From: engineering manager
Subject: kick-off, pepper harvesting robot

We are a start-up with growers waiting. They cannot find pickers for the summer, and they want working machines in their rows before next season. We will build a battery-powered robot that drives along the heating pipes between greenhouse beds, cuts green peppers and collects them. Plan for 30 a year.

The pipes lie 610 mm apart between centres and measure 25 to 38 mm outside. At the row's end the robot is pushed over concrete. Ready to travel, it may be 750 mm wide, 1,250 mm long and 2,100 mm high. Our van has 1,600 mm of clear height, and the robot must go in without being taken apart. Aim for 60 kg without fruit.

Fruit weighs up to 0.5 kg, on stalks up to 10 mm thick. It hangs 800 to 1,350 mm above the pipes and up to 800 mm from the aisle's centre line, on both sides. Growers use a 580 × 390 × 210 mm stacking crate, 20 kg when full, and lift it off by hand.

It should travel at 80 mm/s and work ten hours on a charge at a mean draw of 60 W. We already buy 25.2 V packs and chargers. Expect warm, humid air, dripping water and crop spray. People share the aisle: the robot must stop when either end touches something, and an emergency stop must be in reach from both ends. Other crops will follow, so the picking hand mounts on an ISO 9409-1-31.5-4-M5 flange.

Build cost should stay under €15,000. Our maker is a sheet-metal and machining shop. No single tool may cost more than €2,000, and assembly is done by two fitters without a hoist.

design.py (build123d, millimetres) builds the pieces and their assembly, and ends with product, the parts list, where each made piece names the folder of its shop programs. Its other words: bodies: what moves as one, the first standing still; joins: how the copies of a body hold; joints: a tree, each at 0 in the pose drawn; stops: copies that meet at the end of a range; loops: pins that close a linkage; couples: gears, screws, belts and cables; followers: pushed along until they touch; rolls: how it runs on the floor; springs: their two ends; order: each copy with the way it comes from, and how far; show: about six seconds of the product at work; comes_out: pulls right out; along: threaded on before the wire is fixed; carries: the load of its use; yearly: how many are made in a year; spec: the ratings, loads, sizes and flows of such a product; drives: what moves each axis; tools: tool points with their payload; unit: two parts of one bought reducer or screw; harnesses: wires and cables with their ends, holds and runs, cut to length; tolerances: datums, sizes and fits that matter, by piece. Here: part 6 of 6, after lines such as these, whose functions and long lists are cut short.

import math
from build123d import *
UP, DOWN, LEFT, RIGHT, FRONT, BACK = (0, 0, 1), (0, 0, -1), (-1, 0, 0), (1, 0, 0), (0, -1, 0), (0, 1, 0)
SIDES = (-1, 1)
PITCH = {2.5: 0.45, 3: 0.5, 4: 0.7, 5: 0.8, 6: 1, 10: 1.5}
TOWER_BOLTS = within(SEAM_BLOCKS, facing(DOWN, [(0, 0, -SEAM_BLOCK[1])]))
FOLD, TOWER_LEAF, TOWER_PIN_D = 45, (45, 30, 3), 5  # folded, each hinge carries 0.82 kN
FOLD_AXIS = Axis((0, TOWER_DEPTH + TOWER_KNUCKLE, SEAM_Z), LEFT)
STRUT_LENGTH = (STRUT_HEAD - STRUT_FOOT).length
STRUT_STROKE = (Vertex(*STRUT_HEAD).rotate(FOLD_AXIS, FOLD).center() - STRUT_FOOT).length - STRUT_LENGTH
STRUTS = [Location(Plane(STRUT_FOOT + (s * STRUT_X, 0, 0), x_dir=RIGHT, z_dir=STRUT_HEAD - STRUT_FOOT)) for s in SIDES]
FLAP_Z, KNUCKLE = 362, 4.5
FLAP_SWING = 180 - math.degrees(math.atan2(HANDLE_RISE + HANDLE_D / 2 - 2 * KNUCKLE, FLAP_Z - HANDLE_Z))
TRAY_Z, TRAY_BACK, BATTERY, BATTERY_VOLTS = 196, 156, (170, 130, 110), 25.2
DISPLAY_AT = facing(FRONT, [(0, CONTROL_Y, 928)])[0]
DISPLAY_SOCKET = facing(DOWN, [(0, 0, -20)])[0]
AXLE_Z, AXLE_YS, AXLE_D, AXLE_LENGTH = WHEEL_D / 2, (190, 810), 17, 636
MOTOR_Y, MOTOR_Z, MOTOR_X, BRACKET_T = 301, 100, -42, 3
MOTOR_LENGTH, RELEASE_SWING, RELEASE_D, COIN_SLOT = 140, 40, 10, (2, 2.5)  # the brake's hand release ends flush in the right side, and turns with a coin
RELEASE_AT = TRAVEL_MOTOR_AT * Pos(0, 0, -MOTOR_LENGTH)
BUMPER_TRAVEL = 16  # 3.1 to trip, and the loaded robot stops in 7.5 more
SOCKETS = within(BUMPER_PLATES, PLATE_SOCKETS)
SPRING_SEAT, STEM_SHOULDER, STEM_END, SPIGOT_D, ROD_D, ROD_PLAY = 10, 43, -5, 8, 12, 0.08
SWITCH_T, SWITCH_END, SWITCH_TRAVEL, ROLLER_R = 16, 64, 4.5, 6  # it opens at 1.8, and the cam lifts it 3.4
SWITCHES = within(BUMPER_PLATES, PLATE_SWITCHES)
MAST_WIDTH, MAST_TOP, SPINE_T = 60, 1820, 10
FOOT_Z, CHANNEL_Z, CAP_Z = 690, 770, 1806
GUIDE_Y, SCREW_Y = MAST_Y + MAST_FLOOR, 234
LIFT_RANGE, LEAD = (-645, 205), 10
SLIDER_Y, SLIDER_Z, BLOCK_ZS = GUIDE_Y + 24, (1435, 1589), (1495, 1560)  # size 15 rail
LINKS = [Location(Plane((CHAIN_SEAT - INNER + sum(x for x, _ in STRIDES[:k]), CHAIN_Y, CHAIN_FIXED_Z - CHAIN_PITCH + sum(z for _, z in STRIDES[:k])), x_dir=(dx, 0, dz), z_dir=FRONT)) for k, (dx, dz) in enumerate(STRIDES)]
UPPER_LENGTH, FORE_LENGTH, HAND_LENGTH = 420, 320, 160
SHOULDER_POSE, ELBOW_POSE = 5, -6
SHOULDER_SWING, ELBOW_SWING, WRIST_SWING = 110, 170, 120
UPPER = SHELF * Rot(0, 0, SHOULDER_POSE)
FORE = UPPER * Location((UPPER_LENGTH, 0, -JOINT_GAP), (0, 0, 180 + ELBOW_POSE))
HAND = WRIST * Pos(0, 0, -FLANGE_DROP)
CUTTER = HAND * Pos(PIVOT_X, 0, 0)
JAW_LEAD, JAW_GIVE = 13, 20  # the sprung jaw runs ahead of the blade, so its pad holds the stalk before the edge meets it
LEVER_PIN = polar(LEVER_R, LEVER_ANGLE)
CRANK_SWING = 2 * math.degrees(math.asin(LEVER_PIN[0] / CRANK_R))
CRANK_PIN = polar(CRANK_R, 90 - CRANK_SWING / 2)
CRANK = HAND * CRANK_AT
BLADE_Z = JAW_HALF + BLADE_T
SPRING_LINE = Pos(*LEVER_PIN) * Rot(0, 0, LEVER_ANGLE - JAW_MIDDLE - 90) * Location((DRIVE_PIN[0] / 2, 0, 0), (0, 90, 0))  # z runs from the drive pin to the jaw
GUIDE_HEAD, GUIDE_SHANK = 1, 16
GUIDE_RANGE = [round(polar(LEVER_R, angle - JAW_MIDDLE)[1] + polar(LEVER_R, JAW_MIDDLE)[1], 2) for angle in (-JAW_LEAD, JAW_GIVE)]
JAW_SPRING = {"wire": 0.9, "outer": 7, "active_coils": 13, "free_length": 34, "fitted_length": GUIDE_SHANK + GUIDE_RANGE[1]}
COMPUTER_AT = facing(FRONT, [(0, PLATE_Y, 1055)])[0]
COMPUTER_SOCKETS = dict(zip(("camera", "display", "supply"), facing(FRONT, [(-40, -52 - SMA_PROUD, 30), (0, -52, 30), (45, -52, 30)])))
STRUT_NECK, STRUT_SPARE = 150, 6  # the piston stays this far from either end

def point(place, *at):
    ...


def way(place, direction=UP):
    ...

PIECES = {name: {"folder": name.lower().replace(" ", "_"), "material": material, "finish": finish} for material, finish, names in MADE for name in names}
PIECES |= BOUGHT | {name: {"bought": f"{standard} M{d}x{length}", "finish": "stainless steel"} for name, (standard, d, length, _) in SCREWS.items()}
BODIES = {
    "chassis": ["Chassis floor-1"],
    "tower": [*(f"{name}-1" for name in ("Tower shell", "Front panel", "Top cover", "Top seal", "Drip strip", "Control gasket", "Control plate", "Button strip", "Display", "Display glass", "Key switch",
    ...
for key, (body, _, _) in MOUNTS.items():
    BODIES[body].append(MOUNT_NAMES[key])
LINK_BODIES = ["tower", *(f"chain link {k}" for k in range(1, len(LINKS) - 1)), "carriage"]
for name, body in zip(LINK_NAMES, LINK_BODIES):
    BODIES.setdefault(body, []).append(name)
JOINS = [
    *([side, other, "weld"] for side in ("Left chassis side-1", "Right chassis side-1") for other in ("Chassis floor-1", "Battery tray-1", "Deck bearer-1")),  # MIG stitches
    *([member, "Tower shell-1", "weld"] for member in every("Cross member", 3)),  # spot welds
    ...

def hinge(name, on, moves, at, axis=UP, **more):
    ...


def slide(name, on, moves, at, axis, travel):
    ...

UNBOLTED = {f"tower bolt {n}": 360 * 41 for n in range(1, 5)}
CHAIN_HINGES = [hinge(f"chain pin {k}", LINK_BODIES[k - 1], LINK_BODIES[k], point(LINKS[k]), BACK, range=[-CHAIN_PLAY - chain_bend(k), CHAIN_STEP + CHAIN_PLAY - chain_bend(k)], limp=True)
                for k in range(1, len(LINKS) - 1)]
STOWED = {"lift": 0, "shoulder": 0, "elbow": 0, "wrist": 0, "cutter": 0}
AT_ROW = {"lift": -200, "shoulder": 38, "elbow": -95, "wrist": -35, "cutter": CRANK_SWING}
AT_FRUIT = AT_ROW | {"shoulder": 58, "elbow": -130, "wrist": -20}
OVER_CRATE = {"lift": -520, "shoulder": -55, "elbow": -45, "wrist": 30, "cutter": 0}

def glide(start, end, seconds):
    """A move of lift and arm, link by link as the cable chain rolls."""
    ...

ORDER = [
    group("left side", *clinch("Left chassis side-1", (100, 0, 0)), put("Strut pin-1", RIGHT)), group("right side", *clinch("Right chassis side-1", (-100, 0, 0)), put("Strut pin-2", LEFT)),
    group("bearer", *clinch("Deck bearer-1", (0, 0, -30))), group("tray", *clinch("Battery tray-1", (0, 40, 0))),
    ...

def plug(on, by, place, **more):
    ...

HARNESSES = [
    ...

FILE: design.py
    {"name": "Display", "after": "@top",
     "ends": {"computer": plug("Vision computer-1", "USB-A", COMPUTER_AT * COMPUTER_SOCKETS["display"]), "display": plug("Display-1", "USB-C", DISPLAY_AT * DISPLAY_SOCKET)},
     "runs": [["computer", 170, [0, 95, 895], "display"]], "cables": [{"kind": "USB cable", "d": 3.5, "from": "computer", "to": "display", "amps": 0.2}]},
]

product = {
    "name": "Rail-running greenhouse pepper harvesting robot",
    "yearly": 30,
    "pieces": PIECES,
    "bodies": BODIES,
    "joins": JOINS,
    "joints": [
        hinge("travel", "chassis", "front wheels", [0, AXLE_YS[0], AXLE_Z], LEFT),
        hinge("rear axle", "chassis", "rear wheels", [0, AXLE_YS[1], AXLE_Z], LEFT),
        hinge("travel motor", "chassis", "travel shaft", [0, MOTOR_Y, MOTOR_Z], LEFT),
        slide("front bumper", "chassis", "front bumper", point(SOCKETS[0]), BACK, [0, BUMPER_TRAVEL]),
        slide("rear bumper", "chassis", "rear bumper", point(SOCKETS[2]), FRONT, [0, BUMPER_TRAVEL]),
        *(slide(f"bumper switch {n}", "chassis", f"plunger {n}", point(place, 20, 0, 0), way(place, RIGHT), [0, SWITCH_TRAVEL]) for n, place in enumerate(SWITCHES, 1)),
        hinge("flap", "chassis", "flap", [0, -KNUCKLE, FLAP_Z], LEFT, range=[0, FLAP_SWING], holds_by=["Fixed hinge leaf-1", "Flap hinge leaf-1"]),
        hinge("brake release", "chassis", "release spindle", point(RELEASE_AT), LEFT, range=[0, RELEASE_SWING], holds_by=["Travel motor-1", "Brake release hub-1"]),
        *({"name": name, "type": "screw", "on": "tower", "moves": name, "at": point(place), "axis": DOWN, "pitch": PITCH[6], "range": [0, turn], "comes_out": True}
          for (name, turn), place in zip(UNBOLTED.items(), TOWER_BOLTS)),
        hinge("fold", "chassis", "tower", list(FOLD_AXIS.position), LEFT, range=[0, FOLD], after=UNBOLTED, holds_by=["Chassis block-1", "Tower block-1"]),
        *(hinge(f"strut swing {n}", "chassis", f"gas strut {n}", point(place), LEFT) for n, place in enumerate(STRUTS, 1)),
        *(slide(f"strut stroke {n}", f"gas strut {n}", f"gas strut rod {n}", point(place, 0, 0, STRUT_NECK), way(place), [0, STRUT_STROKE]) for n, place in enumerate(STRUTS, 1)),
        slide("lift", "tower", "carriage", [0, SLIDER_Y, BLOCK_ZS[0]], UP, LIFT_RANGE),
        hinge("lift screw", "tower", "lift screw", [0, SCREW_Y, CHANNEL_Z]),
        # each arm range is the joint's own; the controller keeps forearm and hand off carriage, mast and tower
        hinge("shoulder", "carriage", "upper arm", point(UPPER), range=[s * SHOULDER_SWING - SHOULDER_POSE for s in SIDES]),
        hinge("elbow", "upper arm", "forearm", point(FORE), range=[s * ELBOW_SWING - ELBOW_POSE for s in SIDES]),
        hinge("wrist", "forearm", "hand", point(HAND), range=[-WRIST_SWING, WRIST_SWING]),
        hinge("cutter", "hand", "crank", point(CRANK), range=[0, CRANK_SWING]),
        hinge("link", "crank", "link", point(CRANK, *CRANK_PIN, BLADE_Z)),
        hinge("blade", "hand", "blade", point(CUTTER, 0, 0, BLADE_Z)),
        hinge("jaw", "blade", "jaw", point(CUTTER), range=[-JAW_LEAD, JAW_GIVE]),
        slide("spring guide", "jaw", "spring guide", point(CUTTER * SPRING_LINE), way(CUTTER * SPRING_LINE), GUIDE_RANGE),
        *CHAIN_HINGES,
    ],
    "loops": [
        {"between": LINK_BODIES[-2:], "at": point(LINKS[-1]), "axis": BACK},
        {"between": ["link", "blade"], "at": point(CUTTER, *LEVER_PIN, BLADE_Z), "axis": UP},
        *({"between": [f"gas strut rod {n}", "tower"], "at": point(place, 0, 0, STRUT_LENGTH), "axis": LEFT} for n, place in enumerate(STRUTS, 1)),
    ],
    "stops": [
        *({"joint": name, "at": at, "between": pair} for n, name in enumerate(("front bumper", "rear bumper"), 1)
          for at, pair in ((0, [f"Stem cam-{2 * n}", f"Bumper plate-{n}"]), (BUMPER_TRAVEL, [f"Bumper stem-{2 * n}", f"Bumper socket-{2 * n}"]))),
        *({"joint": "brake release", "at": at, "between": ["Brake release hub-1", "Travel motor-1"]} for at in (0, RELEASE_SWING)),
        {"joint": "fold", "at": 0, "between": ["Tower block-1", "Chassis block-1"]},
        {"joint": "fold", "at": FOLD, "between": ["Fold stay-1", "Chassis block-1"]},
        {"joint": "flap", "at": 0, "between": ["Battery flap-1", "Left chassis side-1"]},
        {"joint": "flap", "at": FLAP_SWING, "between": ["Handle-1", "Front panel-1"]},
        {"joint": "jaw", "at": -JAW_LEAD, "between": ["Moving jaw-1", "Drive pin-1"]},
        {"joint": "jaw", "at": JAW_GIVE, "between": ["Spring guide-1", "Drive pin-1"]},
        {"joint": "spring guide", "at": GUIDE_RANGE[1], "between": ["Spring guide-1", "Moving jaw-1"]},
    ],
    "couples": [
        {"follows": "travel motor", "drive": "travel", "between": ["Motor pulley-1", "Axle pulley-1"], "belt": "Travel belt-1"},
        {"follows": "lift screw", "drive": "lift", "ratio": -360 / LEAD, "between": ["Ball screw-1", "Ball nut-1"], "unit": True},
    ],
    "followers": [
        *({"joint": f"bumper switch {n}", "between": [f"Bumper switch plunger-{n}", f"Stem cam-{n}"], "toward": -1} for n in range(1, 5)),
        {"joint": "jaw", "between": ["Jaw pad-2", "Jaw pad-1"], "toward": -1},
        {"joint": "spring guide", "between": ["Spring guide-1", "Drive pin-1"], "toward": -1},
    ],
    "springs": [
        *({"copy": f"Bumper spring-{n}", "from": ["chassis", point(place, 0, 0, SPRING_SEAT)], "to": ["front bumper" if n < 3 else "rear bumper", point(place, 0, 0, STEM_SHOULDER)]} for n, place in enumerate(SOCKETS, 1)),
        {"copy": "Jaw spring-1", "from": ["spring guide", point(CUTTER * SPRING_LINE, 0, 0, GUIDE_HEAD)], "to": ["jaw", point(CUTTER * SPRING_LINE, 0, 0, GUIDE_HEAD + JAW_SPRING["fitted_length"])]},
    ],
    "rolls": {"along": BACK, "wheels": [["travel", "Wheel-1", "Wheel-2"], ["rear axle", "Wheel-3", "Wheel-4"]], "driven_by": "travel"},
    "drives": [
        {"joint": "travel", "by": ["Travel motor-1", "Travel motor shaft-1"], "rated": 5, "peak": 12, "speed": 82, "brake": True},  # 100 mm/s on the pipes
        {"joint": "lift", "by": ["Lift motor-1", "Lift motor rotor-1"], "rated": 180, "peak": 450, "speed": 200, "brake": True},
        {"joint": "shoulder", "by": ["Joint actuator output-1", "Joint actuator-1"], "rated": 12, "peak": 24, "speed": 90},
        {"joint": "elbow", "by": ["Joint actuator output-2", "Joint actuator-2"], "rated": 8, "peak": 16, "speed": 120},
        {"joint": "wrist", "by": ["Bus servo-1", "Bus servo horn-1"], "rated": 1.5, "peak": 4, "speed": 150},
        {"joint": "cutter", "by": ["Bus servo-2", "Bus servo horn-2"], "rated": 1.5, "peak": 4, "speed": 120},  # 1.6 to 1.9 times that torque at the blade
    ],
    "tools": [{"on": "Anvil-1", "at": point(HAND, HAND_LENGTH, -1, BLADE_Z), "payload_kg": 0.5}],
    "carries": [{"on": ["Crate-1"], "newtons": 200}],
    "spec": {"size": [None, 1110, MAST_TOP], "grams": 60000, "volts": BATTERY_VOLTS, "watts": 60, "run_hours": 10},
    "tolerances": {"together": [["Wrist coupler", "Wrist shaft"]]},
    "harnesses": HARNESSES,
    "order": ORDER,
    "show": [
        {"move": {"travel": 120}, "seconds": 1.5},
        *glide(STOWED, AT_ROW, 1.5),
        {"move": AT_FRUIT, "seconds": 0.7},
        {"move": {"cutter": 0}, "seconds": 0.7},
        *glide(AT_FRUIT | {"cutter": 0}, OVER_CRATE, 2),
        {"move": {"cutter": CRANK_SWING}, "seconds": 0.7},
        *glide(OVER_CRATE | {"cutter": CRANK_SWING}, STOWED, 2.8),
    ],
}
